Kick-off: tote shuttle for a high-density store

A wholesaler of pharmacy and hospital goods is building several automatic stores. It needs a shuttle robot: a low vehicle that runs on rails in the rack aisles, takes a tote sideways onto its own deck and carries it to a lift. We plan 300 a year.

**Totes and rack**
- Euro containers, 600 x 400 mm, up to 50 kg, stored on both sides with the 600 mm side pointing into the rack.
- Each stands on two runners, 102 mm above the rail's tread. Its near face is 390 mm from the aisle's centre line.
- Beside each tote 70 mm are free, from 80 mm above the tread upward, and behind it 100 mm. It may stand 8 mm to one side.

**Tracks**
- Aisle: treads at 590 mm centres, between raised edges 35 mm high and 679 mm apart.
- Cross aisle: flat floor between such edges 899 mm apart. The shuttle crosses sideways, without turning.
- Lift platform: it turns round within a 1,300 mm circle.

**Vehicle**
- At most 1,050 mm long, 300 mm high and 60 kg empty.
- 2 m/s and 1.5 m/s² with a full tote.
- 600 totes a day in 16 hours, each up to 50 m out and 50 m back.
- Charging on the lift only, in stops of 15 s, from plates 143 and 190 mm above the tread (48 V DC, 25 A).
- Emergency stop to ISO 13850. No single electrical fault may defeat it, and wheels and tote handling must stay still without power.
- 5 to 40 °C, dry, with cardboard dust.
- The customer's own technicians change a worn wheel with hand tools, without taking the frame apart.

We have machining, sheet-metal, welding and assembly shops. Regular suppliers cover castings, forgings, plastics and rubber, profiles, gears, springs, coatings, electronics and cable sets.

**Design reasoning**

**What the rack asks of the vehicle**

I assume 50 kg for the empty shuttle, so it weighs 100 kg loaded: 981 N, or 245 N a wheel. If a rail is uneven, two diagonal wheels may carry it all, 490 N each. With a rolling drag of 2%, 1.5 m/s² takes 100 x 1.5 + 20 = 170 N. Dragging a full tote at a friction of 0.3 takes 0.3 x 50 x 9.81 = 147 N.

**Three ways of travel on one set of wheels**

The shuttle runs lengthwise, crosses sideways and turns on the spot. Two sets of fixed wheels could do the first two, but one set must lift the loaded 100 kg, and neither turns it on the spot without skidding. Four steered and driven wheels do all three. Each steers through 150°, from 45° before straight to 15° past crosswise, and 52.5° past straight all axles point at the centre. The price is four steering drives.

Seven steel rollers do the guiding. Four span 676 mm in the aisle. One at the front and two at the rear, 390 mm apart, span 896 mm in the cross aisle and hold the heading there.

**A gearmotor inside each wheel**

A motor beside the wheel would swing through the space where the electronics stand. I put a 52 mm gearmotor into a hollow spindle with a 53 mm bore, inside a 130 mm wheel. The rim runs on two 60 x 78 x 10 bearings centred 5 and 24 mm along the axle. The tread's middle, at 19 mm, lies between them. The shaft drives the face disc through three pins in elastic bushes, so the gearbox carries no wheel load.

Four motors at 2.8 N m give 4 x 2.8 / 0.065 = 172 N, just over the 170 N needed. Their 7 N m peak gives 431 N. At 300 rpm the speed is 2.04 m/s.

**Turning a loaded wheel that stands still**

At a friction of 0.6, twisting a 50 mm wide tread under 245 N takes about 2 N m. Dragging it round its 19 mm offset with the brake on takes 2.8 N m more. Under 490 N the sum is about 9.5 N m. A 3 N m gearmotor and a 16 to 48 tooth belt give 8 N m after losses, and 12 N m at peak. A small bridge carries the motor shaft's far end, because the belt's peak pull is 12 / 0.0382 = 314 N. A four-point bearing, 50 x 66 x 8, carries each corner in a 10 mm plate.

**Dragging the tote instead of lifting it**

Forks under the tote would carry 491 N at 690 mm, a moment of 339 N m, in a body whose deck is only 102 mm high. The runners already bear the weight, so two arms beside the tote merely drag it. They stand 414 mm apart. Their ground noses open this to 421 mm, which takes a tote 10.5 mm aside.

A finger at each arm end swings down behind the tote. It is 7075 aluminium, 4 x 8 mm. With 125 N at 60 mm from its pivot, the root sees about 125 x 52 / 42.7 = 150 MPa. The arm has only 4 mm of room, so it is steel plate.

**Reaching 722 mm from a body 690 mm wide**

To set a tote down, the pushing finger travels from 332 mm on one side of the centre line to 390 mm on the other: 722 mm. A single slide 660 mm long would leave its guide. Two stages of 365 mm each reach 730 mm, and 290 mm of every slide stays engaged at the buffer. Belts round sheaves on the middle stage double its travel. Their cords also feed the finger motors, so no cable chain needs a lane of its own.

At its buffer the 670 mm rack ends 35 mm past the centre, out of reach of a gear in the middle. That gear therefore turns two pinions, 45 mm to either side, and one always meshes.

**Keeping both arms in step**

Two motors would need matching, and one slipping would skew the tote. One 8 N m gearmotor drives a 12 mm cross shaft with a gear at each end. On a 15 mm pitch radius it gives 533 N, about 480 N after losses, and so 240 N at the fingers against 147 N. With 5 N m on each side, the shaft's twist makes the far fingers lag by about 0.2 mm. A stay beside the pulley leads the belt's pull straight into the motor's strut.

**Frame, deck and covers at 300 a year**

A welded frame would need machining after welding, and castings would need tooling for every large piece. I bolt together laser-cut, folded 5052 sheet: two beams, tied by two 6061 rails and two end frames that slide in like drawers. Beside the bed the beam has a neck of 57 x 3 mm. With 490 N from a wheel standing crosswise, 185 mm from the screw holes there, it sees about 68 MPa.

The bed is 1.5 mm stainless sheet, because totes would rub a coating through. Hoods are vacuum-formed ABS, which needs draft and round corners but only a simple tool. Wheel pieces are turned, and the TPU tread is moulded onto the rim. Gears and racks are C45 steel, and the middle stage is an extrusion. Motors, bearings, slides, belts, drives and sensors are bought.

**Seconds of charge**

With 180,000 charges a year, a battery of sensible size would wear out early. Eighteen supercapacitors in series make 33 F and give ½ x 33 x (48² − 30²) = 23 kJ. I estimate 10 kJ for the longest trip, which leaves 41 V. At 25 A that is back in 33 x 6.8 / 25 = 9 s. A small battery keeps the logic alive.

**Stopping, and cables that turn**

Either contact of the stop button opens a relay in the drives' supply, removes torque from all five servo drives and cuts the brakes' supply. Spring brakes then hold four wheels and the arms. The finger motors hang on the brakes' supply too, through a port of their own on the servo drives, because on the logic supply their drivers would stay powered. Their 4 x 0.6 = 2.4 A and five brakes are too much for a 3 A contact, so two relays in series switch this supply, one held in by each contact of the button. Each wheel's lead rises through the hollow steering hub and twists in a slack loop. Trunk cables cross under the bed in a duct.

**Building and opening it**

Wheels go into their corner plates, and corners, drives and outriggers onto the beams. The rails and telescopes join the two sides. The cross shaft rises into mesh from below, then the end frames, walls, bed and hoods follow. For a new arm belt, the shaft drops out again. For a worn wheel, its leads are unplugged, and the hood, inner wall and sensor plate come off, at the rear also the end panel with the main switch's knob and nut. Five screws then free the corner, which lifts out upward.

**Check against the brief**

- Payload 50 kg: to be tested under load. The finger's 150 MPa and the beam's 68 stay under yield, about 500 and 160; fatigue at the beam's holes is to be worked out.
- Reach: met, 730 mm against 722.
- Tote 8 mm aside: not shown. Play on rollers 464 mm apart takes 390 x 3 / 464 = 2.5 of the 10.5 mm and leaves none for stopping errors, so the rollers must stand further apart.
- Room in the rack: met behind the tote, where the fingers take 83 of 100 mm. Beside it the stages take 60 of 70 mm, or 65 with the shuttle askew; stopping errors must fit into the rest. Under them 4.5 mm are left for droop at full reach, which is to be worked out and tested.
- Tracks: met, with 1.5 mm of play a side.
- Turning circle: met, under 1,150 of 1,300 mm at the front hood's corners.
- Length and height: met, 918 of 1,050 and 272 of 300 mm.
- Mass: about 50 kg by estimate, to be weighed.
- 2 m/s: met down to 36 V. It is missed on a nearly empty store, at 1.7 m/s with 30 V. So the controller must start no trip that would end below 36 V, except straight to the lift to charge. Down to there a full store gives ½ x 33 x (48² − 36²) = 17 kJ, for a 10 kJ trip.
- 1.5 m/s²: met, with 431 N at peak torque for the second or so that it lasts. The rated 172 N leaves almost nothing for a heavier shuttle or the wheels' own inertia.
- 600 totes a day: 96 s each against an estimated 75 s, to be tested.
- Charging in 15 s: 9 s by estimate, through rollers at the plates' 143 and 190 mm, to be tested.
- Emergency stop: arranged for two channels, finger motors included, to be assessed and tested. A short between logic and brake supply, which share cables, could keep brakes and fingers powered, so the two must run apart. The button's yellow background isn't in the model yet.
- Still without power: missed by the steering, to be tested for the rest. Spring brakes hold the wheels' rolling and the arms, but the fingers have only their gearboxes' friction, and need brakes if that lets them move.
- Climate and dust: to be tested. Bearings are sealed, but racks, gears and ball slides lie open, and need covers if dust clogs them.
- Wheel change: not shown without opening the frame, as two of the corner's five screws also tie the rail to the beam. The wheel should come off its spindle in place, to be tried with the customer's tools.

Three weak spots stay open. The brakes have no hand release, so a dead shuttle must be carried or dragged. With a full tote that takes 0.6 x 981 = 589 N, enough to injure a technician, so the wheel brakes need a release that works on a dead shuttle and closes when let go. Steering has no brake, and only the servo holds its angle. Each steering motor needs a spring brake with the same release, and room must be found, as it ends 2.5 mm above the floor sheet. Whether a wheel left askew can then be turned straight by hand, against the 100:1 gearbox, is to be tried; if not, it would still drag, and the steering needs a clutch opened by hand. All four wheels stay loaded only because the open frame can twist. Whether it twists enough is to be worked out once the customer states the rails' unevenness; if not, two wheels need a rocker.

**Not yet able to stand still, or to be moved when dead**

The model that follows has neither steering brakes nor a way to free a dead shuttle yet. Its release waits for both, and for the other changes and proofs named above.

design.py (build123d, millimetres) builds the pieces and their assembly, and ends with product, the parts list, where each made piece names the folder of its shop programs. Its other words: bodies: what moves as one, the first standing still; joins: how the copies of a body hold; joints: a tree, each at 0 in the pose drawn; stops: copies that meet at the end of a range; couples: gears, screws, belts and cables; cables: drawn only; order: each copy with the way it comes from, and how far; show: about six seconds of the product at work; carries: the load of its use; yearly: how many are made in a year; spec: the ratings, loads, sizes and flows of such a product; drives: what moves each axis; tools: tool points with their payload; tolerances: datums, sizes and fits that matter, by piece. Part 1 of 5:

FILE: design.py
"""Tote shuttle for warehouse racks: four steered wheels, a sunken bed and two telescopic arms.

X runs through the hoods, +X to the front. Y runs along the bed, +Y to the left. Frame pieces are drawn
where they lie in the front half; the rear half is the same turned about Z.
"""
import functools
import math

from build123d import *


# ---- Metric fasteners; a thread in metal that has no lock nut is set with medium threadlocker
PITCH = {3: 0.5, 4: 0.7, 5: 0.8, 6: 1, 8: 1}  # M8 is the sensors' fine thread
CLEAR = {3: 3.4, 4: 4.5, 5: 5.5, 6: 6.6}
CAP_HEAD = {3: (5.5, 2.5), 4: (7, 3), 5: (8.5, 4)}  # ISO 4762: diameter, key
BUTTON_HEAD = {3: (5.7, 1.65, 2), 4: (7.6, 2.2, 2.5)}  # ISO 7380: diameter, height, key
SMALL_KEY = {3: 2, 4: 2.5, 5: 3}  # ISO 10642
SUNK_HEAD = 2.24  # ISO 10642: head over thread
NUT = {4: (7, 3.2), 5: (8, 4.7), 6: (10, 5.2)}  # ISO 4032: across flats, height
LOCK_COLLAR = {5: 1.5, 6: 1.8}  # ISO 7040: the insert's height over the nut
WASHER = {4: (4.3, 9, 0.8), 5: (5.3, 10, 1)}  # ISO 7089
LARGE_WASHER = (4.3, 12, 1)  # ISO 7093
CLINCH = (6.4, 8.7, 2)  # self-clinching nut M5: shank, body, height
KEYS = {8: (2, 1.2, 1), 12: (4, 2.5, 1.8)}  # DIN 6885 by shaft: side, depth in shaft, depth in hub
KEY, KEY_SEAT, KEY_ROOM = KEYS[12]
LEAD_IN = 0.5
EDGE_BREAK = 0.3  # pieces too long to tumble have their cut edges brushed off so far
SLIP, WIDE_SLIP = 0.03, 0.1  # play of a pilot, off the shaft
PRESS = {13: 0.015, 16: 0.015, 28: 0.02, 78: 0.025}  # grip of an N7 bore on a bearing of this diameter
PIN_PRESS = 0.02  # a hole that keeps an m6 pin is reamed so much under size
HTD, HTD_LAND, HTD_BACK, HTD_GROOVE, HTD_DEEP = 5, 0.57, 1.17, 3.2, 2.2  # HTD 5M belts and pulleys

# ---- Wheels; _A sizes run outward along the axle from the steering axis
CORNER_X, CORNER_Y = 360, 276
SPIN = math.degrees(math.atan2(CORNER_Y, CORNER_X))  # axles point at the centre
STEER_RANGE = (SPIN - 135, SPIN + 15)
WHEEL_D, RIM_D, DISC_D, DISC_T = 130, 118, 122, 4
AXLE_Z = WHEEL_D / 2
RIM_A = (-8, 46)
TYRE_EDGE, TYRE_DRAFT = 2, 5
WHEEL_BEARING = (60, 78, 10)  # on an h6 spindle
BEARING_A = (0, 19)
RIM_LIP_D, RIM_LIP_A, RIM_RECESS_D = 73, -3, 86
BOSS_D, BOSS_A = 108, 37
DISC_PCD, DISC_SCREW_A = 98, -1
CIRCLIP_D, CIRCLIP_T, CIRCLIP_SLOT = 57, 2, 2.15  # DIN 471, 60 x 2
CIRCLIP_A = BEARING_A[1] + WHEEL_BEARING[2]
CARRIER_A, CARRIER_R, CARRIER_BORE = (-24, -10), 42, 58
CARRIER_SCREW_T, CARRIER_DOWEL_T, DOWEL_D = 30, 18, 6
CABLE_POCKET, POCKET_WALL, POCKET_R = (14, 22), 1.5, 5  # width, depth; its wall keeps the motor's lead off the tyre
SPINDLE_A, SPINDLE_BORE, SPINDLE_PCD = (-14, 36), 53, 72
SPINDLE_FLANGE_D, SPINDLE_FLANGE_A, SPINDLE_SHOULDER_D, SPINDLE_MOUTH_D = 82, -4, 65, 26
MOTOR_D, MOTOR_A, MOTOR_PILOT, MOTOR_PCD = 52, (-76, 28), (32, 3), 40  # 52 mm planetary gearbox face
SHAFT_D, MOTOR_SHAFT_A, MOTOR_KEY_A, MOTOR_KEY_L, MOTOR_GLAND_A = 12, 47, 39.5, 14, -64
WHEEL_HUB_D, WHEEL_HUB_A, WHEEL_FLANGE_D, WHEEL_FLANGE_A, WHEEL_SET_A = 24, (31.5, 47.5), 56, (37, 41), 44.2
DRIVE_PIN, DRIVE_PCD = (5, 10), 44  # three pins in elastic bushes take up the disc's run-out
DRIVE_BUSH = (DRIVE_PIN[0] + WIDE_SLIP, 10, 6)
DISC_FLOOR_A, DISC_BORE_A = 41.5, 48
DISC_RELIEF = 0.3  # the disc seats on its boss alone, and clears the rim's lip

# ---- Steering
HUB_Z, HUB_FLANGE_D, HUB_FLANGE_Z, HUB_TOP, HUB_BORE, HUB_PCD = 132, 84, 141, 156, 34, 42
HUB_SCREW_Z, HUB_FUNNEL, HUB_GROMMET_H = 136, 4, 7
STEER_BEARING = (50, 66, 8)  # clamped on h6 and in H7
SHOULDER_D, SEAT_LIP_D = 55, 61
BRACKET_Z, BRACKET_X, BRACKET_Y = (143, 153), (266, 404), (119, 326)
SEAT_DEPTH = STEER_BEARING[2] - 0.2  # the outer ring stands proud, so that the clamp ring squeezes it
SEAT_Z = BRACKET_Z[1] - SEAT_DEPTH
CLAMP_Z = SEAT_Z + STEER_BEARING[2]
CLAMP_D, CLAMP_PCD, PLATE_T = 84, 74, 3
STEER_TEETH, STEER_BELT, STEER_BELT_W = (48, 16), 400, 9
PULLEY_Z, PULLEY_WEB_Z = (165, 175), (156.5, 168.5)
RING_BORE, RING_D, RING_T, RING_SPIGOT = 54, 68, 3, 2
STOP_PIN, STOP_PIN_R, STOP_PIN_Z, STOP_PIN_CLOCK = (5, 35), 18, 160, 150
BUMPER, BUMPER_R, BUMPER_ANGLES = (12, 10), 50, (120, 300)
STEER_MOTOR_D, STEER_MOTOR_L, STEER_PILOT, STEER_PCD, STEER_SHAFT = 36, 110.5, (22, 2.5), 28, (8, 31)  # 36 mm gearbox face
STEER_KEY_L, STEER_HUB = 18, (20, 7)
MOTOR_PLATE, MOTOR_PLATE_SCREW, TENSION = (76, 44), 30, 2
BRIDGE_W, BRIDGE_SPAN, BRIDGE_LEG, BRIDGE_EAR, BRIDGE_H, BRIDGE_ROOF = 20, 37, 5, 8, 28, 6
BRIDGE_BEARING, BRIDGE_PLAY = (8, 16, 5), 0.02  # 688; it slides onto the gearbox's f7 shaft, so that no press force goes through the gearbox
CLIP_AT, CLIP_ARM, CLIP_POST_H, LOOP_Z = (312, 200), 9, 15, 210  # the wheel lead's clip, and the height of its slack loop
BRACKET_SCREW_X, RAIL_SCREW_Y = (280, 335, 392), (225, 295)
CABLE_WINDOW = (298, 164, 46, 30)  # x, y, length, width
LIGHT_WINDOW = (297, 232, 30, 34)

# ---- Frame
SHEET, BEND_R = 3, 4
BEAM_Y, BEAM_END, BEAM_BOTTOM, BEAM_NECK, FLANGE_Y = 185, 404, 26, 83, 210
BEAM_IN = BEAM_Y - SHEET
BED_FLANGE_X, FLANGE_HOLE_Y = 184, 200
FLOOR_Z, FLOOR_X, LEDGE_X, LEDGE_Y = 37, 272, 275, 155
FLOOR_TOP = FLOOR_Z + SHEET
FLOOR_SCREW_X, FLOOR_SCREW_Y = (287, 390), 165
EAR_X, EAR_Z, EAR_SCREW = 380, (55, 135), (390, 125)
BELT_X, BELT_WINDOW, BEAM_CABLE_X, BEAM_CABLE_D = 127, (28, 44), 65, 20
OUTRIGGER_X, OUTRIGGER_Z, WEB_SCREW_Z, MEMBER_SCREW_Y = (186, 201), 41, (52, 72), (308, 328)
OUTRIGGER_MID = sum(OUTRIGGER_X) / 2
MEMBER_X, MEMBER_Y = 250, (300, 336)
STRUT_X, STRUT_TOP = (97, 105), 90
STRUT_MID = sum(STRUT_X) / 2
STRUT_WINDOW = (42, 34)  # room for the heads of the arm motor's screws
STAY_X, STAY_FOOT, STAY_SPINE, STAY_BOSS_D = (95, 105), (13, 42), 10, 40
GUARD_X, GUARD_T, GUARD_TOP, GUARD_LIP, GUARD_SCREW = (108, 182), 2, 92, 36, 22
GUARD_MID, GUARD_SCREW_Y = sum(GUARD_X) / 2, 315
GUIDE_X, GUIDE_Y, GUIDE_D = 232, 318, 40
GUIDE_WINDOW, GUIDE_BACK = (30, 56), 14
TAIL_GUIDE, TAIL_W, TAIL_T = (420, 195), 24, 4  # two rear guide rollers hold the heading in a cross aisle
TAIL_SCREW_X, TAIL_SCREW_Y = (365, 390), 135

# ---- Bed and guard bars
BED_Z, BED_T, BED_X, BED_FLAT, BED_END, BED_RAMP = 102, 1.5, 205.5, 275, 324, 6
BED_UNDER = BED_Z - BED_T
BED_SKIRT_Y, BED_SKIRT_Z, BED_STUD_X = 170, 88, (-160, 0, 160)
BAR_T, BAR_H, BAR_R, BAR_TURN, BAR_TIP, BAR_SPACER_D = 5, 37, 80, 24, 24, 16
SIDE_BAR_Z, SIDE_BAR_RUN, END_BAR_Z, END_BAR_RUN, BAR_STUD_Y = 46, 235, 53, 288, 160
PAD_W, PAD_H, PAD_T, PAD_SCREW = 16, 33, 8, 9

# ---- Hoods, panels and inner walls
HALF_W, WALL_X, FLARE_X, FLARE_Y, SEAM_Z = 340, 216, 228, (238, 272), 175
HOOD_T, HOOD_R, HOOD_FOOT, HOOD_CHAMFER = 3, 5, 130, (12, 7)
DRAFT = 2  # upright walls lean
TAB_X, NOTCH_X, NOTCH_Z = (233.5, 268), 294, 153
FRONT = dict(end=462, top=241, bevel=(38, 20), rim=((439, NOTCH_Z), (439, 165)), window=(389, 40), wall=450, bar=465, studs=(124, 166))
REAR = dict(end=410, top=231, bevel=(25, 18), rim=((380, NOTCH_Z), (392, 161)), window=(378, 36), wall=408, bar=443, studs=(118, 136))  # its bar is as long as the front one
WINDOW_Z, CORNER_NOTCH, CORNER_NOTCH_Z, SLOT_Y, SLOT_Z = (182, 197), (261, 322), (182, 199), (230, 328), (186, 203)
WINDOW_R, WINDOW_OFF = 20, 9  # the windows' ends slant
BULGE = 6
APRON_Y, APRON_Z, CONTACT_Y, CONTACT_H, CONTACT_Z = 220, 180, 50, 20, (143, 190)
WELL, WELL_DEEP, WELL_DRAFT = (304, -168, 104, 86), 26, 12  # x, y, length, width
STOP_AT, BUTTON_AT, BUTTON_HOLE = (297, -178), (327, -166), 16.2
WELL_Z = FRONT["top"] - WELL_DEEP
POST_AT, POST_D, POST_H, AERIAL_Z, AERIAL_D, AERIAL_TURN, GROMMET_AT, GROMMET_D = (362, 62), 22, 31, 263, 12, 23, (303, 129), 12
DISPLAY, DISPLAY_R = (293.5, -161.5, 97, 83), 3.5  # x, y, length, width
SERVICE_SLOT, SERVICE_Z, SERVICE_R = (-285, 16), (194, 216), 10
HOOD_SCREW_X, HOOD_SCREW_Y, BEVEL_SCREW, TOP_SCREW_AT = 234, 152, (436, 100), (296, 127)
PANE_T, SIDE_PANE, END_PANE = 2, (50, 25), (106, 26)
PANEL_T, PANEL_Z, PANEL_CORNER_Z, PANEL_Y, PANEL_LIP, PANEL_STUD_Y, GAP = 2, 106, 146, 226, 11, 150, 1
REAR_PANEL_Z, REAR_PANEL_Y, REAR_WALL_Z = 110, (205, 235), 160
WALL_T, WALL_Z = 4, (130, 173)
WALL_STEP_Y, WALL_STEP = (200, 230, 300), 6  # a stretch on each side reaches less far down, so that the finger holders pass
WALL_SCREWS = [(y, z) for y in (151, 132, 61, -140) for z in (137, 156)]
POST_BRACKET_Z, POST_BRACKET_W, POST_SCREW_Z = (165, 193), 30, 173

# ---- Sensors and electrics
SENSOR, SENSOR_PITCH, SENSOR_PLATE_Z, SENSOR_PLATE_X, SENSOR_PLATE_Y = (32, 20, 12), 25, 183, 232.5, (246, 332)
SENSOR_AT, SENSOR_BACK = ((252, 299), (384, 322)), 7
BARRIER, BARRIER_LENS, BARRIER_GLAND, BARRIER_SCREWS, BARRIER_AT = (22, 10, 11), 7, 3.5, (-7.5, 0.5), (237.5, 320.5)
LOAD_SENSOR_AT, LOAD_SENSOR_TURN, LOAD_SENSOR_LIFT = (243, 284.5), 30, 13
HOME_SENSOR, HOME_X, HOME_Z, HOME_NUT = (8, 44), 231, 135.5, (13, 4)
SENSOR_POSTS = ((285, 262), (285, 316), (398, 302))
HEAD_R, HEAD_PITCH = (RING_BORE + RING_D) / 4, 16
DRIVE, DRIVE_AT, DRIVE_PITCH, ARM_DRIVE_Z = (64, 70, 22), (304, 90), 44, 62
POWER_BOARD, CONTROLLER_BOARD = (348, 55, 140, 150), (350, -100, 130, 64)  # x, y, length, width
BOARD_T, BOARD_INSET, BOARD_POST, PLUG_POSTS = 1.6, 5, 10, ((9, 9), (2, -70))
CONTACT_X, CONTACT_D, CONTACT_SCREW_Y = 452, 36, 58
MODULE_Y, MODULE_Z, MODULE_PITCH = 105, 106, 80
STORE, STORE_AT, STORE_SCREWS, STORE_BOX, STORE_BOX_AT = (112, 222, 80), (342, 0), (80, 190), (22, 22, 20), (-12, 50)
SWITCH, SWITCH_Z, SWITCH_NECK, SWITCH_HOLE, SWITCH_NOTCH = (36, 36, 45), 140, 22, 22.3, (3.2, 13)  # 22.3 panel hole with its notch
BATTERY, BATTERY_AT, BATTERY_GLAND = (76, 40, 70), (366, -44), (-28, 2, 50)  # gland: x, how far it stands out, height
STRAP_T, STRAP_W, STRAP_FOOT, STRAP_PLAY, FOAM, FOAM_SQUEEZED = 1.5, 20, 15, 0.3, (60, 18, 3), 2
DUCT = (340, 40, 25)
HARNESS_Z, OVER_PLUGS_Z, PLUG, PLUG_PITCH = 76, 101, (16, 16, 10), 22  # a mated plug stands 24 high, and its cable bends above that
COMB, COMB_Y, COMB_PITCH, COMB_SLOT, COMB_SCREW = (58, 20), 94, 13, 7.6, 24  # its slots grip cables of 8
MAIN_FUSE, FUSE_PEG_D = (24, 56), 2.4  # its holder's peg, from the board's middle
POWER_PLUGS = {
    **{name: (350, y) for name, y in (("store", 111), ("rear left", 94), ("rear right", 77), ("front left", 51), ("front right", 34), ("arm", 17))},
    "main switch": (333, 111), "battery": (338, 2), "stop": (326, -12), "link": (368, -12), "upper contact": (386, 0), "lower contact": (400, 0), "resistor": (390, 19),
}
CONTROLLER_PLUGS = {"link": (368, -77), "start": (385, -113), "radio": (402, -105)}

# ---- Telescope; the rack holds each tote on two runners, level with the bed, and the arms pass beside them
TRAVEL, STROKE = 370, 365  # of each stage: to its buffer, and in work
RAIL_X, RAIL_Y, RAIL_Z = (260, 266), 326, (86, 165)
BLADE_X, BLADE_Y, BLADE_Z, BLADE_NOSE = (207, 211), 330, (85, 123), (40, 9)
BLADE_FLARE = (22, 3.5)  # length and depth of the lead-in: the arms take a 400 tote that stands 10 aside
SLIDE, SLIDE_L, SLIDE_BACK, SLIDE_BAR, SLIDE_BALL = (11, 22), 660, 3, (6.5, 11.5), (4, 7.25, 6.6)  # size 22 ball slide; ball: diameter, x, z
BAR_SCREW_Y, CHANNEL_SCREW_Y = range(-270, 271, 90), range(-280, 261, 90)
STAGE_X, STAGE_L, TRACK_Z = (BLADE_X[1] + SLIDE[0], RAIL_X[0] - SLIDE[0]), 670, 95.5
STAGE_Z = (TRACK_Z - SLIDE[1] / 2, TRACK_Z + SLIDE[1] / 2)
MODULE, GEAR_TEETH, PINION_TEETH, BACKLASH, MESH_ANGLE = 1.5, 20, 40, 0.15, 89.7
GEAR_R, PINION_R = MODULE * GEAR_TEETH / 2, MODULE * PINION_TEETH / 2
RACK_X, RACK_Z, RACK_PLAY, RACK_SCREW_Y = (229.5, 241.5), (86, 100), 0.2, range(-300, 301, 150)
PINION_Z = RACK_Z[0] + MODULE - PINION_R
PINION_Y = (GEAR_R + PINION_R) * math.sin(math.radians(MESH_ANGLE))
SHAFT_Z = PINION_Z - (GEAR_R + PINION_R) * math.cos(math.radians(MESH_ANGLE))
PINION_W, BUSH = 9.8, (8, 10, 8)
GEAR_L, GEAR_HUB, GEAR_BOSS = 18, (24, 8), (16, 0.5)
BLOCK_X, BLOCK_Y, BLOCK_Z, BLOCK_RELIEF = 240, 56, (30, 84), 24
BLOCK_SCREW, BLOCK_SCREW_SUNK, BLOCK_DOWEL, BLOCK_DOWEL_SEAT = (13, 77), 1, (13, 37), 10
SHAFT_BEARING = (12, 28, 8)  # 6001, pushed onto a shaft ground to j5
SHAFT_END, SHAFT_LEAD_IN, KEY_L = BLOCK_X + SHAFT_BEARING[2], 0.3, 16
GEAR_KEY_X = BLOCK_X - GEAR_L + KEY_L / 2 + LEAD_IN
ARM_TEETH, ARM_BELT, ARM_BELT_W, ARM_MOTOR_Z = 24, 720, 20, 66
ARM_KEY_X = BELT_X - 12
KEYSEAT_X = (GEAR_KEY_X, -GEAR_KEY_X, -ARM_KEY_X)
ARM_MOTOR_D, ARM_MOTOR_L, ARM_PILOT, ARM_PCD, ARM_SHAFT_L = 42, 235, (25, 2), 35, 38  # 42 mm gearbox face
ARM_PLATE, ARM_PLATE_T, ARM_PLATE_SCREWS, ARM_TENSION = (95, 46), 4, (36, 60), 4
ARM_FLANGE_X = STRUT_X[0] - ARM_PLATE_T
SHEAVE_X, SHEAVE_Y, SHEAVE_D, SHEAVE_T, LEVEL_Z = 245.5, 322, 25, 10, {1: 107.5, -1: 118.5}
SHEAVE_BEARING, SHEAVE_LIP = (4, 13, 5), 2.5  # 624
REACH_BELT_R, REACH_BELT_T, SHEAVE_TREAD = 11.5, 2, 8.3  # AT3 belt, 8 wide, which bends round 20 or more
BUFFER_Y, BUFFER_D = 299, 18
SHEAVE_BLOCK, SHEAVE_SPACER = (8, 42, LEVEL_Z[-1] - LEVEL_Z[1]), (4.3, 7, LEVEL_Z[1] + SHEAVE_LIP - STAGE_Z[1])
BELT_END, BELT_END_SCREW, REACH_TENSION, LEAD_SLOT, LEAD_SLOT_Y = (9.5, 30, SHEAVE_T), 8, 3, (22, 11), 122
ANCHOR, ANCHOR_SCREW, ANCHOR_BORE = (20, 44, LEVEL_Z[-1] + SHEAVE_T - LEVEL_Z[1]), 17, 7.5
ANCHOR_Z = LEVEL_Z[1] + ANCHOR[2] / 2
BUFFER_MISS = RAIL_X[0] - BELT_END[0] - SHEAVE_X
ANCHOR_Y = TRAVEL - BUFFER_Y + BELT_END[1] / 2 + math.sqrt((BUFFER_D / 2) ** 2 - BUFFER_MISS**2)

# ---- Fingers
FINGER_X, FINGER_Z, FINGER_L, FINGER_ANGLE = 221, 118, 96, 42
FINGER_RANGE = (15 - FINGER_ANGLE, 90 - FINGER_ANGLE)  # lowered, it rises 15 degrees: 10 over the runners at the tote's side, 30 at its tip
FINGER_T, FINGER_W, FINGER_OFFSET, FINGER_HUB_D = 8, 4, 8.5, 21
HOLDER_SIDE, HOLDER_TOP, HOLDER_L, HOLDER_BORE_L, HOLDER_SET = 20, 11, 84, 34, 12
HOLDER_SCREWS, HOLDER_SCREW_DROP = (41, 56), 7
HOLDER_Y = BLADE_Y - HOLDER_L
BUSH_FLANGE, END_PLAY = (15, 1), 0.1
COLLAR, FINGER_FLAT, FINGER_FLAT_L = (14, 8), 0.6, 7
FINGER_MOTOR_D, FINGER_MOTOR_L, FINGER_MOTOR_SHAFT = 16, 60, (3, 8.5)
COLLAR_Y = HOLDER_Y + HOLDER_BORE_L - BUSH_FLANGE[1] - COLLAR[1]
FINGER_PLAY = 0.7  # the finger keeps its plate's rolled faces; the end screw seats on the shaft and leaves it free
FINGER_Y = BLADE_Y + BUSH_FLANGE[1] + FINGER_PLAY
FINGER_SHAFT_L = FINGER_Y + FINGER_T - COLLAR_Y
FINGER_MOTOR_Y = COLLAR_Y - 1.5
TOTE_L = 600  # Euro container

# ---- Places
UP, DOWN, FORE, AFT, LEFT, RIGHT = (0, 0, 1), (0, 0, -1), (1, 0, 0), (-1, 0, 0), (0, 1, 0), (0, -1, 0)
BASE, TOP = (Align.CENTER, Align.CENTER, Align.MIN), (Align.CENTER, Align.CENTER, Align.MAX)
SIDES = (1, -1)
ENDS = (Location(), Rot(0, 0, 180))
HOODS = (FRONT, REAR)


def sin(degrees):
    return math.sin(math.radians(degrees))


def cos(degrees):
    return math.cos(math.radians(degrees))


def tan(degrees):
    return math.tan(math.radians(degrees))


def at(x, y, z, axis=UP, across=None):
    """A place whose own z points along axis and whose own x along across."""
    return Location(Plane((x, y, z), x_dir=across, z_dir=axis))


def ring_of(count, pcd, z, axis=UP, start=0):
    return [at(pcd / 2 * cos(start + 360 * k / count), pcd / 2 * sin(start + 360 * k / count), z, axis) for k in range(count)]


def pitch_r(teeth):
    return teeth * HTD / math.tau


def belt_centres(length, large, small):
    """The distance between two pulleys that a belt of this length gives."""
    step, centres = pitch_r(large) - pitch_r(small), length / 4
    for _ in range(30):
        lean = math.asin(step / centres)
        centres = (length - (large + small) * HTD / 2 - 2 * lean * step) / (2 * math.cos(lean))
    return centres


STEER_CENTRES = belt_centres(STEER_BELT, *STEER_TEETH)
STEER_MOTOR_Y = CORNER_Y - STEER_CENTRES
ARM_CENTRES = belt_centres(ARM_BELT, ARM_TEETH, ARM_TEETH)
ARM_SLOPE = math.degrees(math.asin((ARM_MOTOR_Z - SHAFT_Z) / ARM_CENTRES))
ARM_MOTOR_Y = ARM_CENTRES * cos(ARM_SLOPE)
BEVEL = math.degrees(math.atan2(FRONT["bevel"][1], FRONT["bevel"][0]))


def on_bevel(y, under=0):
    """A screw's place in the front hood's bevel, so far under its skin."""
    x = BEVEL_SCREW[0]
    z = FRONT["top"] - (x - FRONT["end"] + FRONT["bevel"][0]) * tan(BEVEL)
    return at(x, y, z, (sin(BEVEL), 0, cos(BEVEL))) * Pos(0, 0, -under)


def bar_tip(run, side):
    """The middle of a guard bar's pad, on the bar's inner face; z points out through the bar."""
    reach = BAR_R * tan(BAR_TURN / 2) + BAR_TIP - PAD_W / 2 - 1
    x = run + BAR_R * tan(BAR_TURN / 2) + reach * cos(BAR_TURN)
    return at(side * x, -reach * sin(BAR_TURN), BAR_H / 2, (side * sin(BAR_TURN), cos(BAR_TURN), 0), UP)


def sensor_places(hood, side=1):
    """Two sensors look sideways and one ahead; a sensor looks along its own y."""
    z, depth = SENSOR_PLATE_Z + PLATE_T, SENSOR[1] / 2
    sideways = [at(x, side * y, z, UP, (side, 0, 0)) for x, y in SENSOR_AT]
    return sideways + [at(hood["end"] - SENSOR_BACK - depth, side * CORNER_Y, z, UP, RIGHT)]


def barrier_place(xy, side=1, lift=0, turn=0):
    """The middle of a small sensor that looks across the bed, its lens at its outer end."""
    return at(xy[0], side * xy[1], SENSOR_PLATE_Z + PLATE_T + lift + BARRIER[2] / 2, (0, 0, side), (-sin(turn), side * cos(turn), 0))


def barrier_screws(place, z):
    return [Pos(p.X, p.Y, z) for p in [(place * Pos(x, 0, 0)).position for x in BARRIER_SCREWS]]


def board_holes(board):
    """One in each corner; two more bear the power board's plugs."""
    corner_holes = [(i * (board[2] / 2 - BOARD_INSET), j * (board[3] / 2 - BOARD_INSET)) for i in SIDES for j in SIDES]
    return corner_holes + (list(PLUG_POSTS) if board is POWER_BOARD else [])


BOARD_POSTS = [(board[0] + x, board[1] + y) for board in (POWER_BOARD, CONTROLLER_BOARD) for x, y in board_holes(board)]
TAIL_SCREWS = [(x, s * TAIL_SCREW_Y) for s in SIDES for x in TAIL_SCREW_X]
STORE_HOLES = [(i * STORE_SCREWS[0] / 2, j * STORE_SCREWS[1] / 2) for i in SIDES for j in SIDES]
STRAP_HOLE_X = BATTERY[0] / 2 + STRAP_FOOT - 5
COMB_SCREW_Y = [s * COMB_Y + k * COMB_SCREW for s in SIDES for k in SIDES]
GUARD_SCREWS = [(GUARD_MID + k * GUARD_SCREW, GUARD_SCREW_Y) for k in SIDES]
MODULE_SCREWS = [(s * MODULE_Y, MODULE_Z + k * MODULE_PITCH / 2) for s in SIDES for k in SIDES]
CONTACT_SCREWS = [(s * CONTACT_SCREW_Y, z) for z in CONTACT_Z for s in SIDES]
POST_SCREWS = [s * HOOD_SCREW_Y + k * (POST_BRACKET_W / 2 - 7) for s in SIDES for k in SIDES]
BELT_ENDS = [(-s * ANCHOR_Y, LEVEL_Z[s] + SHEAVE_T / 2) for s in SIDES]  # each on the far side from its sheave
BELT_END_SCREWS = [(y + k * BELT_END_SCREW, z) for y, z in BELT_ENDS for k in SIDES]
ANCHOR_SCREWS = [(y + k * ANCHOR_SCREW, ANCHOR_Z) for y, _ in BELT_ENDS for k in SIDES]
HOLDER_SCREW_Y = [s * (HOLDER_Y + y) for s in SIDES for y in HOLDER_SCREWS]


# ---- Features; holes go from the active places into -z
def drilled(d, depth):
    Cylinder(d / 2, depth, align=TOP, mode=Mode.SUBTRACT)


def tapped(size, depth):
    """A blind thread, drilled three pitches deeper."""
    drilled(size, depth)
    drilled(size - PITCH[size], depth + 3 * PITCH[size])


def countersunk(size, depth):
    drilled(CLEAR[size], depth)
    Cone(size / 2, size * SUNK_HEAD / 2, size * (SUNK_HEAD - 1) / 2, align=TOP, mode=Mode.SUBTRACT)


def lead_in(d):
    Cone(d / 2, d / 2 + LEAD_IN, LEAD_IN, align=TOP, mode=Mode.SUBTRACT)


def break_edges(piece, thickness, size):
    """Chamfers a sheet's cut edges on both faces, but not its round holes. A size of 0 leaves them as the laser does."""
    if not size:
        return
    normals = {}
    for face in piece.faces():
        for edge in face.edges():
            normals.setdefault(edge, []).append(face.normal_at(edge.position_at(0.5)))
    square = [edge for edge, (a, *others) in normals.items() if any(abs(a.dot(b)) < 0.2 for b in others)]
    chamfer([edge for edge in square if not edge.is_closed and edge.length > thickness + 0.1], size)


def outline(points, radius=0):
    """A flat shape through points; a third number, or else radius, rounds that corner."""
    with BuildSketch() as shape:
        Polygon(*[p[:2] for p in points], align=None)
        for p in points:
            if r := p[2] if len(p) > 2 else radius:
                fillet(shape.vertices().sort_by_distance((*p[:2], 0))[0], r)
    face = shape.face()
    return face if face.normal_at().Z > 0 else -face


def hexagon(across):
    return outline([(across / 2 / cos(30) * cos(a), across / 2 / cos(30) * sin(a)) for a in range(0, 360, 60)])


def key_socket(across, top, depth):
    extrude(Plane.XY.offset(top) * hexagon(across), amount=-depth, mode=Mode.SUBTRACT)


def mirrored(half):
    """The points of a half outline, and back along their mirror image in x."""
    return [*half, *[(-p[0], *p[1:]) for p in reversed(half)]]


def section(points):
    """The half section (r, z) of a turned piece; a third number chamfers that corner."""
    corners = []
    for before, p, after in zip([points[-1], *points], points, [*points[1:], points[0]]):
        here = Vector(p[:2])
        cut = [here + (Vector(q[:2]) - here).normalized() * p[2] for q in (before, after)] if len(p) > 2 else [here]
        corners += [(c.X, c.Y) for c in cut]
    return Plane.XZ * outline(corners)


def folded(line, thickness, radius):
    """The section of a folded sheet: one face follows the line, the metal lies to its left."""
    points = [Vector(p) for p in line]
    ways = [(b - a).normalized() for a, b in zip(points, points[1:])]
    lefts = [Vector(-w.Y, w.X) for w in ways]
    back = [p + (a + b) * (thickness / (1 + a.dot(b))) for p, a, b in zip(points, lefts[:1] + lefts, lefts + lefts[-1:])]
    turns = [0, *[math.copysign(1, a.cross(b).Z) for a, b in zip(ways, ways[1:])], 0]
    face = [(p.X, p.Y, abs(t) * radius + (t > 0) * thickness) for p, t in zip(points, turns)]
    other = [(p.X, p.Y, abs(t) * radius + (t < 0) * thickness) for p, t in zip(back, turns)]
    return outline(face + other[::-1])


def gear_outline(teeth):
    """Involute teeth of 20 degrees, the first along x."""
    pitch = MODULE * teeth / 2
    base, tip, root = pitch * cos(20), pitch + MODULE, pitch - 1.25 * MODULE
    involute = lambda r: math.degrees(math.sqrt((r / base) ** 2 - 1) - math.acos(base / r))
    half = lambda r: 90 / teeth - math.degrees(BACKLASH / 2 / pitch) + involute(pitch) - involute(max(r, base))
    with BuildSketch() as gear:
        with BuildLine():
            for k in range(teeth):
                flank = lambda r, way, tooth=k: Vector(r, 0).rotate(Axis.Z, 360 * tooth / teeth + way * half(r))
                Line(flank(root, -1), flank(base, -1))
                ThreePointArc(flank(base, -1), flank(pitch, -1), flank(tip, -1))
                ThreePointArc(flank(tip, -1), flank(tip, 0), flank(tip, 1))
                ThreePointArc(flank(tip, 1), flank(pitch, 1), flank(base, 1))
                Line(flank(base, 1), flank(root, 1))
                ThreePointArc(flank(root, 1), flank(root, 0, k + 0.5), flank(root, -1, k + 1))
        make_face()
    return gear.sketch


def keyway(shaft, low, high):
    """Through a hub, on its +x side."""
    side, _, room = KEYS[shaft]
    with Locations((0, 0, low)):
        Box(shaft / 2 + room, side, high - low, align=(Align.MIN, Align.CENTER, Align.MIN), mode=Mode.SUBTRACT)


def pulley_outline(teeth):
    """HTD 5M teeth, a groove along x."""
    r = pitch_r(teeth) - HTD_LAND
    with BuildSketch() as pulley:
        Circle(r)
        with PolarLocations(r, teeth):
            SlotOverall(2 * HTD_DEEP, HTD_GROOVE, mode=Mode.SUBTRACT)
    return pulley.sketch


# ---- Hoods, panels and bed
def hood_skin(hood, inset, foot):
    """A hood as a solid, so far inside its skin, down to the height foot."""
    grow = (SEAM_Z - foot) * tan(DRAFT) - inset / cos(DRAFT)
    top, (run, drop) = hood["top"] - inset, hood["bevel"]
    chord = SLOT_Y[1] - SLOT_Y[0]
    bulge_r = chord**2 / (8 * BULGE) + BULGE / 2
    with BuildPart() as skin:
        with BuildSketch(Plane.XY.offset(foot)):
            side = [(WALL_X, FLARE_Y[0]), (FLARE_X, FLARE_Y[1]), (FLARE_X, HALF_W), (hood["end"], HALF_W)]
            Polygon(*[(x, -y) for x, y in side], *side[::-1], align=None)
            offset(amount=grow, kind=Kind.INTERSECTION)
        extrude(amount=top - foot, taper=DRAFT)
        split(bisect_by=Plane((hood["end"] - run, 0, hood["top"]), z_dir=(drop, 0, run)).offset(-inset), keep=Keep.BOTTOM)
        for s in SIDES:
            edge = HALF_W - (hood["top"] - SEAM_Z) * tan(DRAFT) - HOOD_CHAMFER[0]
            split(bisect_by=Plane((0, s * edge, hood["top"]), z_dir=(0, s * HOOD_CHAMFER[1], HOOD_CHAMFER[0])).offset(-inset), keep=Keep.BOTTOM)
        fillet([e for e in skin.edges() if e.bounding_box().max.Z > foot + 1], HOOD_R - inset)
        # a lip swells under each end slot
        high = sum(SLOT_Z) / 2 - inset - foot
        lip = Solid.make_cone(bulge_r + grow, bulge_r + grow - high * tan(DRAFT), high)
        for s in SIDES:
            swell = Pos(hood["end"] + BULGE - bulge_r, s * sum(SLOT_Y) / 2, foot) * Rot(0, 0, 180) * lip
            add(swell.split(Plane.YZ.offset(hood["end"] - 2 * HOOD_T - 1), Keep.TOP).split(Plane((0, s * (HALF_W - HOOD_R - 2), 0), z_dir=(0, -s, 0)), Keep.TOP))
        if hood is FRONT:
            with BuildSketch(Plane.XY.offset(hood["top"])):
                with Locations(WELL[:2]):
                    RectangleRounded(WELL[2] + 2 * inset, WELL[3] + 2 * inset, 14 + inset)
            extrude(amount=-WELL_DEEP - inset, taper=WELL_DRAFT, mode=Mode.SUBTRACT)
    return skin.part


def hood_rim(hood):
    """The lower edge of a hood's side, from the bed outward."""
    return [(WALL_X - 10, SEAM_Z), (TAB_X[0], SEAM_Z), (TAB_X[0], HOOD_FOOT), (TAB_X[1], HOOD_FOOT), (NOTCH_X, NOTCH_Z), *hood["rim"], (hood["end"] + 20, hood["rim"][1][1])]


def hood_windows(hood):
    """The openings in a hood's walls: each is the sweep of a disc (centre line, radius, heights)."""
    reach = lambda r, off: math.sqrt(r * r - off * off)
    beside, ahead, behind = HALF_W + WINDOW_OFF, hood["end"] + BULGE + WINDOW_OFF, FLARE_X - WINDOW_OFF
    side, end = reach(WINDOW_R, WINDOW_OFF), reach(WINDOW_R, BULGE + WINDOW_OFF)
    x, length = hood["window"]
    windows = []
    for s in SIDES:
        windows += [
            ([(x - length / 2 + side - 1, s * beside), (x + length / 2 - side + 1, s * beside)], WINDOW_R, WINDOW_Z),
            ([(CORNER_NOTCH[0] - side, s * beside), (behind, s * beside), (behind, s * (CORNER_NOTCH[1] + side))], WINDOW_R, CORNER_NOTCH_Z),
            ([(ahead, s * (SLOT_Y[0] + end)), (ahead, s * (SLOT_Y[1] - end))], WINDOW_R, SLOT_Z),
        ]
    if hood is REAR:
        y, width = SERVICE_SLOT
        x = FLARE_X - SERVICE_R / 2 + 0.5
        windows.append(([(x, y - width / 2 + SERVICE_R - 2.5), (x, y + width / 2 - SERVICE_R + 2.5)], SERVICE_R, SERVICE_Z))
    return windows


def hood_shell(hood):
    with BuildPart() as shell:
        add(hood_skin(hood, 0, HOOD_FOOT - 1))
        add(hood_skin(hood, HOOD_T, HOOD_FOOT - 2), mode=Mode.SUBTRACT)
        rim = hood_rim(hood)
        extrude(Plane.XZ * outline([*rim, (rim[-1][0], 0), (rim[0][0], 0)]), amount=2 * HALF_W, both=True, mode=Mode.SUBTRACT)
        for line, r, (low, high) in hood_windows(hood):
            with BuildSketch(Plane.XY.offset(low)):
                for a, b in zip(line, line[1:]):
                    SlotCenterPoint((Vector(a) + Vector(b)) / 2, b, 2 * r)
            extrude(amount=high - low, mode=Mode.SUBTRACT)
        with Locations([(HOOD_SCREW_X, s * HOOD_SCREW_Y, hood["top"]) for s in SIDES]):
            drilled(CLEAR[6], HOOD_T)
    return shell.part


def make_front_hood():
    with BuildPart() as hood:
        add(hood_shell(FRONT))
        with Locations((FRONT["end"], 0, 0)):
            Box(20, 2 * APRON_Y, APRON_Z, align=BASE, mode=Mode.SUBTRACT)
            Box(20, 2 * CONTACT_Y, CONTACT_Z[1] + CONTACT_H / 2, align=BASE, mode=Mode.SUBTRACT)
        with Locations([on_bevel(s * BEVEL_SCREW[1]) for s in SIDES]):
            drilled(CLEAR[6], HOOD_T)
        with Locations((*STOP_AT, WELL_Z), (*BUTTON_AT, WELL_Z)):
            drilled(BUTTON_HOLE, HOOD_T)
        with Locations((*POST_AT, FRONT["top"])):
            drilled(CLEAR[5], HOOD_T)
        with Locations((*GROMMET_AT, FRONT["top"])):
            drilled(GROMMET_D, HOOD_T)
    return hood.part


def make_rear_hood():
    with BuildPart() as hood:
        add(hood_shell(REAR))
        with BuildSketch(Plane.XY.offset(REAR["top"])):
            with Locations(DISPLAY[:2]):
                RectangleRounded(*DISPLAY[2:], DISPLAY_R)
        extrude(amount=-HOOD_T, mode=Mode.SUBTRACT)
        with Locations((*TOP_SCREW_AT, REAR["top"])):
            drilled(CLEAR[6], HOOD_T)
    return hood.part


def pane(size):
    with BuildPart() as glass:
        with BuildSketch():
            RectangleRounded(*size, 2)
        extrude(amount=PANE_T)
    return glass.part


def make_side_pane():
    return pane(SIDE_PANE)


def make_end_pane():
    return pane(END_PANE)


def make_aerial_post():
    with BuildPart() as post:
        revolve(section([(0, 0), (POST_D / 2, 0), (POST_D / 2, POST_H, 1), (0, POST_H)]), Axis.Z)
        with Locations(at(POST_D / 2, 0, AERIAL_Z - FRONT["top"], FORE)):
            drilled(AERIAL_D, POST_D)
        with Locations(at(0, POST_D / 2, AERIAL_Z - FRONT["top"], LEFT)):
            drilled(4, POST_D / 2)
        with Locations(at(0, 0, 0, DOWN)):
            tapped(5, 10.5)
    return post.part


def make_front_panel(edge_break=EDGE_BREAK):
    x, (return_x, shoulder), apron = FRONT["end"], FRONT["rim"][1], APRON_Z - GAP
    edge = HALF_W - 2 * PANEL_T
    with BuildPart() as panel:
        half = [(PANEL_Y, PANEL_Z + 3), (edge - 4, PANEL_CORNER_Z), (edge, PANEL_CORNER_Z), (edge, shoulder - GAP), (APRON_Y - GAP, shoulder - GAP), (APRON_Y - GAP, apron)]
        extrude(Plane.YZ.offset(x - PANEL_T) * outline(mirrored(half)), amount=PANEL_T)
        lip = [(x - PANEL_LIP * cos(45), PANEL_Z - PANEL_LIP * sin(45)), (x, PANEL_Z), (x, PANEL_Z + 3)]
        extrude(Plane.XZ * folded(lip, PANEL_T, PANEL_T), amount=PANEL_Y, both=True)
        returns = [(return_x + GAP, -HALF_W), (x, -HALF_W), (x, HALF_W), (return_x + GAP, HALF_W)]
        extrude(Plane.XY.offset(PANEL_CORNER_Z) * folded(returns, PANEL_T, PANEL_T), amount=shoulder - GAP - PANEL_CORNER_Z)
        with BuildSketch(Plane.YZ.offset(x)):
            with Locations((0, CONTACT_Z[0])):
                RectangleRounded(2 * CONTACT_Y, CONTACT_H, 2)
            with Locations([(s * PANEL_STUD_Y, z) for s in SIDES for z in FRONT["studs"]]):
                Circle(2)
        extrude(amount=-PANEL_T, mode=Mode.SUBTRACT)
        break_edges(panel, PANEL_T, edge_break)
    return panel.part


def make_rear_panel(edge_break=EDGE_BREAK):
    edge, top = HALF_W - HOOD_R, REAR["rim"][1][1] - GAP
    with BuildPart() as panel:
        with BuildSketch(Plane.YZ.offset(REAR["end"])):
            add(outline(mirrored([(REAR_PANEL_Y[0], REAR_PANEL_Z), (REAR_PANEL_Y[1], PANEL_CORNER_Z), (edge, PANEL_CORNER_Z), (edge, top)]), 2))
            with Locations([(s * PANEL_STUD_Y, z) for s in SIDES for z in REAR["studs"]]):
                Circle(2, mode=Mode.SUBTRACT)
            with Locations((0, SWITCH_Z)):
                Circle(SWITCH_HOLE / 2, mode=Mode.SUBTRACT)
        extrude(amount=-PANEL_T)
        break_edges(panel, PANEL_T, edge_break)
    return panel.part


def make_inner_wall(edge_break=EDGE_BREAK):
    half = [(FLARE_X, HALF_W - GAP), (FLARE_X, FLARE_Y[1]), (WALL_X, FLARE_Y[0])]
    with BuildPart() as wall:
        line = half + [(x, -y) for x, y in reversed(half)]
        extrude(Plane.XY.offset(WALL_Z[0]) * folded(line, WALL_T, HOOD_R), amount=WALL_Z[1] - WALL_Z[0])
        (start, top, end), low = WALL_STEP_Y, WALL_Z[0]
        for s in SIDES:  # the lower edge steps up over each finger motor
            extrude(Plane.YZ * outline([(s * start, low), (s * start, low + WALL_STEP, 2), (s * top, low + WALL_STEP), (s * end, low)]), amount=RAIL_X[0], mode=Mode.SUBTRACT)
        with Locations([at(WALL_X, y, z, AFT) for y, z in WALL_SCREWS]):
            countersunk(4, WALL_T)
        break_edges(wall, WALL_T, edge_break)
    return wall.part


def make_bed(edge_break=EDGE_BREAK):
    fall = (BED_END - BED_FLAT) * tan(BED_RAMP)
    with BuildPart() as bed:
        ramps = [(-BED_END, BED_UNDER - fall), (-BED_FLAT, BED_UNDER), (BED_FLAT, BED_UNDER), (BED_END, BED_UNDER - fall)]
        extrude(Plane.YZ * folded(ramps, BED_T, BED_T), amount=BED_X, both=True)
        with Locations([(s * BED_X, 0, BED_Z) for s in SIDES]):  # room for the skirts and their reliefs
            Box(6 * BED_T, 2 * BED_SKIRT_Y + 4, BED_T, align=TOP, mode=Mode.SUBTRACT)
        skirts = [(BED_X, BED_SKIRT_Z), (BED_X, BED_Z), (-BED_X, BED_Z), (-BED_X, BED_SKIRT_Z)]
        extrude(Plane.XZ * folded(skirts, BED_T, BED_T), amount=BED_SKIRT_Y, both=True)
        with Locations([(x, s * FLANGE_HOLE_Y, BED_Z) for s in SIDES for x in BED_STUD_X]):
            drilled(4, BED_T)
        break_edges(bed, BED_T, edge_break)
    return bed.part


def guard_bar(run):
    """A bar along x with its inner face on y = 0, and both tips turned in."""
    corner = run + BAR_R * tan(BAR_TURN / 2)
    reach = corner - run + BAR_TIP
    tip = (corner + reach * cos(BAR_TURN), -reach * sin(BAR_TURN))
    with BuildPart() as bar:
        extrude(folded([(-tip[0], tip[1]), (-corner, 0), (corner, 0), tip], BAR_T, BAR_R), amount=BAR_H)
        fillet([e for e in bar.edges() if abs(e.length - BAR_T) < 0.01], 3)
        with Locations([bar_tip(run, s) * Pos(k * PAD_SCREW, 0, BAR_T) for s in SIDES for k in SIDES]):
            countersunk(3, BAR_T)
    return bar.part


def make_side_bar(edge_break=EDGE_BREAK):
    with BuildPart() as bar:
        add(guard_bar(SIDE_BAR_RUN))
        with Locations([at(s * OUTRIGGER_MID, BAR_T, BAR_H / 2, LEFT) for s in SIDES]):
            countersunk(4, BAR_T)
        break_edges(bar, BAR_T, edge_break)
    return bar.part


def make_end_bar(edge_break=EDGE_BREAK):
    with BuildPart() as bar:
        add(guard_bar(END_BAR_RUN))
        with Locations([at(s * BAR_STUD_Y, BAR_T, BAR_H / 2, LEFT) for s in SIDES]):
            drilled(5, BAR_T)
        break_edges(bar, BAR_T, edge_break)
    return bar.part


def make_bar_pad():
    with BuildPart() as pad:
        with BuildSketch():
            RectangleRounded(PAD_H, PAD_W, 3)
        extrude(amount=-PAD_T)
        with GridLocations(2 * PAD_SCREW, 0, 2, 1):
            drilled(3, PAD_T)
    return pad.part


# ---- Frame
def make_beam(edge_break=EDGE_BREAK):
    bend = BEND_R + SHEET
    low = FLOOR_Z - SHEET + bend
    half = [
        (RAIL_X[0], BEAM_BOTTOM, 6), (RAIL_X[1], low + 2, 2), (LEDGE_X, low + 2, 0), (BEAM_END, low + 2, 0), (BEAM_END, BRACKET_Z[0] - bend, 0),
        (RAIL_X[1], BRACKET_Z[0] - bend, 0), (RAIL_X[1], RAIL_Z[0], 0), (RAIL_X[0], RAIL_Z[0], 0), (RAIL_X[0], BEAM_NECK, 0),
        (BED_FLANGE_X, BEAM_NECK, 2), (BED_FLANGE_X, BED_UNDER - bend, 0),
    ]
    with BuildPart() as beam:
        extrude(Plane.XZ.offset(-BEAM_Y) * outline(mirrored(half)), amount=SHEET)
        flange = lambda top: folded([(BEAM_Y, top - bend - 2), (BEAM_Y, top - SHEET), (FLANGE_Y, top - SHEET)], SHEET, BEND_R)
        ledge = folded([(LEDGE_Y, FLOOR_Z - SHEET), (BEAM_Y, FLOOR_Z - SHEET), (BEAM_Y, low + 4)], SHEET, BEND_R)
        extrude(Plane.YZ * flange(BED_UNDER), amount=BED_FLANGE_X, both=True)
        for s in SIDES:
            extrude(Plane.YZ.offset(s * BEAM_END) * flange(BRACKET_Z[0]), amount=s * (RAIL_X[1] - BEAM_END))
            extrude(Plane.YZ.offset(s * BEAM_END) * ledge, amount=s * (LEDGE_X - BEAM_END))
        with BuildSketch(Plane.XZ.offset(-BEAM_Y)):
            with Locations([(s * BELT_X, OUTRIGGER_Z + BELT_WINDOW[1] / 2) for s in SIDES]):
                RectangleRounded(*BELT_WINDOW, 2)
            with Locations([(s * OUTRIGGER_MID, z) for s in SIDES for z in WEB_SCREW_Z]):
                Circle(CLEAR[5] / 2)
            with Locations([(s * EAR_SCREW[0], EAR_SCREW[1]) for s in SIDES]):
                Circle(CLINCH[0] / 2)
            with Locations([(s * STRUT_MID, z) for s in SIDES for z in WEB_SCREW_Z]):
                Circle(CLEAR[4] / 2)
            for k in SIDES:
                with Locations((0, ARM_DRIVE_Z + k * DRIVE_PITCH / 2), *[(s * DRIVE_AT[0] + k * DRIVE_PITCH / 2, DRIVE_AT[1]) for s in SIDES]):
                    Circle(CLEAR[4] / 2)
            with Locations([(s * BEAM_CABLE_X, ARM_DRIVE_Z) for s in SIDES]):
                Circle(BEAM_CABLE_D / 2)
        extrude(amount=SHEET, mode=Mode.SUBTRACT)
        with Locations([(x, FLANGE_HOLE_Y, BED_UNDER) for x in BED_STUD_X]):
            drilled(CLEAR[4], SHEET)
        with Locations([(s * x, FLANGE_HOLE_Y, BRACKET_Z[0]) for s in SIDES for x in BRACKET_SCREW_X]):
            drilled(CLINCH[0], SHEET)
        with Locations([(s * x, FLOOR_SCREW_Y, FLOOR_Z) for s in SIDES for x in FLOOR_SCREW_X]):
            drilled(CLEAR[5], SHEET)
        break_edges(beam, SHEET, edge_break)
    return beam.part


def end_frame(hood, top, edge_break):
    """A drawer between the beams: a floor and an end wall with two ears."""
    x, edge = hood["wall"], BEAM_IN - SHEET - BEND_R
    with BuildPart() as ears:
        line = [(EAR_X, -BEAM_IN), (x, -BEAM_IN), (x, BEAM_IN), (EAR_X, BEAM_IN)]
        extrude(Plane.XY.offset(EAR_Z[0]) * folded(line, SHEET, BEND_R), amount=EAR_Z[1] - EAR_Z[0])
        break_edges(ears, SHEET, edge_break)
    with BuildPart() as frame:
        extrude(Plane.XZ * folded([(FLOOR_X, FLOOR_Z), (x, FLOOR_Z), *top], SHEET, BEND_R), amount=edge, both=True)
        break_edges(frame, SHEET, edge_break)
        add(ears.part)
        with Locations([at(x, s * BAR_STUD_Y, END_BAR_Z + BAR_H / 2, FORE) for s in SIDES]):
            drilled(CLEAR[5], SHEET)
        with Locations([(u, s * FLOOR_SCREW_Y, FLOOR_TOP) for s in SIDES for u in FLOOR_SCREW_X]):
            drilled(CLINCH[0], SHEET)
        with Locations([at(EAR_SCREW[0], s * BEAM_IN, EAR_SCREW[1], (0, s, 0)) for s in SIDES]):
            drilled(CLEAR[5], SHEET)
        with Locations([at(x, s * PANEL_STUD_Y, z, FORE) for s in SIDES for z in hood["studs"]]):
            drilled(CLEAR[4], SHEET)
    return frame.part


def make_front_frame(edge_break=EDGE_BREAK):
    x, screw = FRONT["wall"], on_bevel(0, HOOD_T).position
    top = [(x, screw.Z - (x - screw.X) * tan(BEVEL)), (screw.X - 10 * cos(BEVEL), screw.Z + 10 * sin(BEVEL))]
    with BuildPart() as frame:
        add(end_frame(FRONT, top, edge_break))
        with Locations((x - SHEET - BEND_R, 0, 0)):  # a window in the bend keeps the guide roller's hole true
            Box(2 * (SHEET + BEND_R), *GUIDE_WINDOW, align=(Align.MIN, Align.CENTER, Align.MIN), mode=Mode.SUBTRACT)
        with Locations((x - GUIDE_BACK, 0, FLOOR_TOP)):
            drilled(CLEAR[6], SHEET)
        with BuildSketch(Plane.YZ.offset(x)):
            with Locations([(0, z) for z in CONTACT_Z]):
                RectangleRounded(2 * CONTACT_Y - 4, CONTACT_H, 2)
            with Locations(CONTACT_SCREWS):
                Circle(CLEAR[4] / 2)
        extrude(amount=-SHEET, mode=Mode.SUBTRACT)
        with Locations([on_bevel(s * BEVEL_SCREW[1], HOOD_T) for s in SIDES]):
            drilled(CLINCH[0], SHEET)
        with Locations([(*p, FLOOR_TOP) for p in BOARD_POSTS], [at(x, y, z, FORE) for y, z in MODULE_SCREWS]):
            drilled(3, SHEET)
        with Locations([(BATTERY_AT[0] + s * STRAP_HOLE_X, BATTERY_AT[1], FLOOR_TOP) for s in SIDES]):
            drilled(3, SHEET)
    return frame.part

def make_rear_frame(edge_break=EDGE_BREAK):
    with BuildPart() as frame:
        add(end_frame(REAR, [(REAR["wall"], REAR_WALL_Z)], edge_break))
        with Locations([(STORE_AT[0] + x, STORE_AT[1] + y, FLOOR_TOP) for x, y in STORE_HOLES]):
            drilled(CLEAR[5], SHEET)
        with Locations([(*p, FLOOR_TOP) for p in TAIL_SCREWS]):
            drilled(CLINCH[0], SHEET)
        with BuildSketch(Plane.YZ.offset(REAR["wall"])):
            with Locations((0, SWITCH_Z)):
                Circle(SWITCH_HOLE / 2)
                Rectangle(*SWITCH_NOTCH, align=(Align.CENTER, Align.MAX))
        extrude(amount=-SHEET, mode=Mode.SUBTRACT)
    return frame.part


def make_roller_member(edge_break=EDGE_BREAK):
    """It hangs under the rear floor by two ears, and reaches past the beams' ends."""
    (x, y), half, root = TAIL_GUIDE, TAIL_W / 2, TAIL_SCREW_X[0] - TAIL_W / 2
    side = [
        (x - half, TAIL_SCREW_Y - half, 4), (root, TAIL_SCREW_Y - half, 6), (root, TAIL_SCREW_Y + half, 6), (x - half, TAIL_SCREW_Y + half, 3),
        (x - half, y + half, 11), (x + half, y + half, 11),
    ]
    with BuildPart() as member:
        with BuildSketch(Plane.XY.offset(FLOOR_Z)):
            add(outline(side + [(u, -v, r) for u, v, r in reversed(side)]))
            with Locations(TAIL_SCREWS):
                Circle(CLEAR[5] / 2, mode=Mode.SUBTRACT)
            with Locations([(x, s * y) for s in SIDES]):
                Circle(CLEAR[6] / 2, mode=Mode.SUBTRACT)
        extrude(amount=-TAIL_T)
        break_edges(member, TAIL_T, edge_break)
    return member.part


def make_outrigger():
    fall = (BED_END - BED_FLAT) * tan(BED_RAMP)
    with BuildPart() as arm:
        with BuildSketch(Plane.YZ.offset(OUTRIGGER_X[0])):
            add(outline([
                (BEAM_Y, OUTRIGGER_Z), (HALF_W, OUTRIGGER_Z), (HALF_W, SIDE_BAR_Z + BAR_H), (BED_END + 5, BED_UNDER - fall - 5 * tan(BED_RAMP), 3),
                (BED_FLAT, BED_UNDER), (BEAM_Y, BED_UNDER),
            ]))
            with Locations(((BEAM_Y + HALF_W) / 2 - 4, (OUTRIGGER_Z + BED_UNDER) / 2)):
                SlotOverall(96, 28, mode=Mode.SUBTRACT)
        extrude(amount=OUTRIGGER_X[1] - OUTRIGGER_X[0])
        with Locations([at(OUTRIGGER_MID, BEAM_Y, z, RIGHT) for z in WEB_SCREW_Z]):
            tapped(5, 15)
        with Locations([at(OUTRIGGER_MID, y, OUTRIGGER_Z, DOWN) for y in MEMBER_SCREW_Y]):
            tapped(5, 9.5)
        with Locations(at(OUTRIGGER_MID, HALF_W, SIDE_BAR_Z + BAR_H / 2, LEFT)):
            tapped(4, 13.5)
    return arm.part


def make_side_member(edge_break=EDGE_BREAK):
    with BuildPart() as member:
        with BuildSketch(Plane.XY.offset(FLOOR_Z)):
            with Locations((0, sum(MEMBER_Y) / 2)):
                RectangleRounded(2 * MEMBER_X, MEMBER_Y[1] - MEMBER_Y[0], 8)
            for s in SIDES:
                with Locations((s * GUIDE_X, GUIDE_Y)):
                    Circle(CLEAR[6] / 2, mode=Mode.SUBTRACT)
                with Locations([(s * OUTRIGGER_MID, y) for y in MEMBER_SCREW_Y]):
                    Circle(CLEAR[5] / 2, mode=Mode.SUBTRACT)
                with Locations((s * STRUT_MID, MEMBER_SCREW_Y[1])):
                    Circle(CLEAR[4] / 2, mode=Mode.SUBTRACT)
            with Locations((GUARD_MID, MEMBER_Y[1])):  # the belt guard wraps round here
                RectangleRounded(GUARD_X[1] - GUARD_X[0] + 2, 4 * GUARD_T + 1, 0.5, mode=Mode.SUBTRACT)
            with Locations(GUARD_SCREWS):
                Circle(2, mode=Mode.SUBTRACT)
        extrude(amount=OUTRIGGER_Z - FLOOR_Z)
        break_edges(member, OUTRIGGER_Z - FLOOR_Z, edge_break)
    return member.part


def make_motor_strut():
    with BuildPart() as strut:
        with BuildSketch(Plane.YZ.offset(STRUT_X[0])):
            add(outline([(BEAM_Y, OUTRIGGER_Z), (MEMBER_Y[1], OUTRIGGER_Z), (MEMBER_Y[1], STRUT_TOP, 16), (BEAM_Y, STRUT_TOP)]))
            with Locations((ARM_MOTOR_Y, ARM_MOTOR_Z)):
                RectangleRounded(*STRUT_WINDOW, 3, mode=Mode.SUBTRACT)
            with Locations([(ARM_MOTOR_Y - y, ARM_MOTOR_Z) for y in ARM_PLATE_SCREWS]):
                Circle(2.5, mode=Mode.SUBTRACT)
        extrude(amount=STRUT_X[1] - STRUT_X[0])
        with Locations([at(STRUT_MID, BEAM_Y, z, RIGHT) for z in WEB_SCREW_Z], at(STRUT_MID, MEMBER_SCREW_Y[1], OUTRIGGER_Z, DOWN)):
            tapped(4, 10.5)
    return strut.part


def make_arm_motor_plate():
    """It slides on the strut to tension the belt; its two screws stand clear of motor and pulley."""
    with BuildPart() as plate:
        with BuildSketch(Plane.YZ.offset(ARM_FLANGE_X)):
            with Locations((ARM_MOTOR_Y + (ARM_PLATE[1] - ARM_PLATE[0]) / 2, ARM_MOTOR_Z)):
                RectangleRounded(*ARM_PLATE, 5)
            with Locations((ARM_MOTOR_Y, ARM_MOTOR_Z)):
                Circle(ARM_PILOT[0] / 2 + 0.1, mode=Mode.SUBTRACT)
                with PolarLocations(ARM_PCD / 2, 4, 45):
                    Circle(CLEAR[4] / 2, mode=Mode.SUBTRACT)
                with Locations([(-y, 0) for y in ARM_PLATE_SCREWS]):
                    SlotCenterToCenter(2 * ARM_TENSION, CLEAR[5], mode=Mode.SUBTRACT)
        extrude(amount=ARM_PLATE_T)
    return plate.part


def make_shaft_stay():
    """It bears the cross shaft beside its pulley, and leads the belt's pull straight back into the motor strut."""
    (x0, x1), middle, seat = STAY_X, sum(WEB_SCREW_Z) / 2, SHAFT_BEARING[1] - PRESS[SHAFT_BEARING[1]]
    with BuildPart() as stay:
        with BuildSketch(Plane.YZ.offset(x0)):
            with Locations((BEAM_IN, middle)):
                Rectangle(*STAY_FOOT, align=(Align.MAX, Align.CENTER))
                Rectangle(BEAM_IN, STAY_SPINE, align=(Align.MAX, Align.CENTER))
            with Locations((0, SHAFT_Z)):
                Circle(STAY_BOSS_D / 2)
        extrude(amount=x1 - x0)
        with Locations(at(x1, 0, SHAFT_Z, FORE)):
            drilled(BLOCK_RELIEF, x1 - x0)
            drilled(seat, SHAFT_BEARING[2])
            lead_in(seat)
        with Locations([at(STRUT_MID, BEAM_IN, z, LEFT) for z in WEB_SCREW_Z]):
            drilled(CLEAR[4], STAY_FOOT[0])
    return stay.part


def make_belt_guard():
    low, outer = FLOOR_Z - GUARD_T, MEMBER_Y[1]
    line = [(BEAM_Y + 2, low), (outer, low), (outer, GUARD_TOP), (outer - GUARD_LIP, GUARD_TOP)]
    with BuildPart() as guard:
        extrude(Plane.YZ.offset(GUARD_X[0]) * folded(line, GUARD_T, GUARD_T), amount=GUARD_X[1] - GUARD_X[0])
        with Locations([(*p, FLOOR_Z) for p in GUARD_SCREWS]):
            drilled(CLEAR[4], GUARD_T)
    return guard.part


def make_cable_comb():
    """It hangs under the front rail, and keeps any pull on the cables off the board's plugs."""
    (wide, high), thick = COMB, RAIL_X[1] - RAIL_X[0]
    with BuildPart() as comb:
        with BuildSketch(Plane.YZ.offset(RAIL_X[0])):
            with Locations((0, RAIL_Z[0])):
                Rectangle(wide, high, align=(Align.CENTER, Align.MAX))
                with GridLocations(COMB_PITCH, 0, 3, 1):
                    SlotCenterToCenter(2 * (RAIL_Z[0] - HARNESS_Z), COMB_SLOT, rotation=90, mode=Mode.SUBTRACT)
        extrude(amount=thick)
        with Locations([(sum(RAIL_X) / 2, k * COMB_SCREW, RAIL_Z[0]) for k in SIDES]):
            drilled(CLEAR[3], high)
    return comb.part
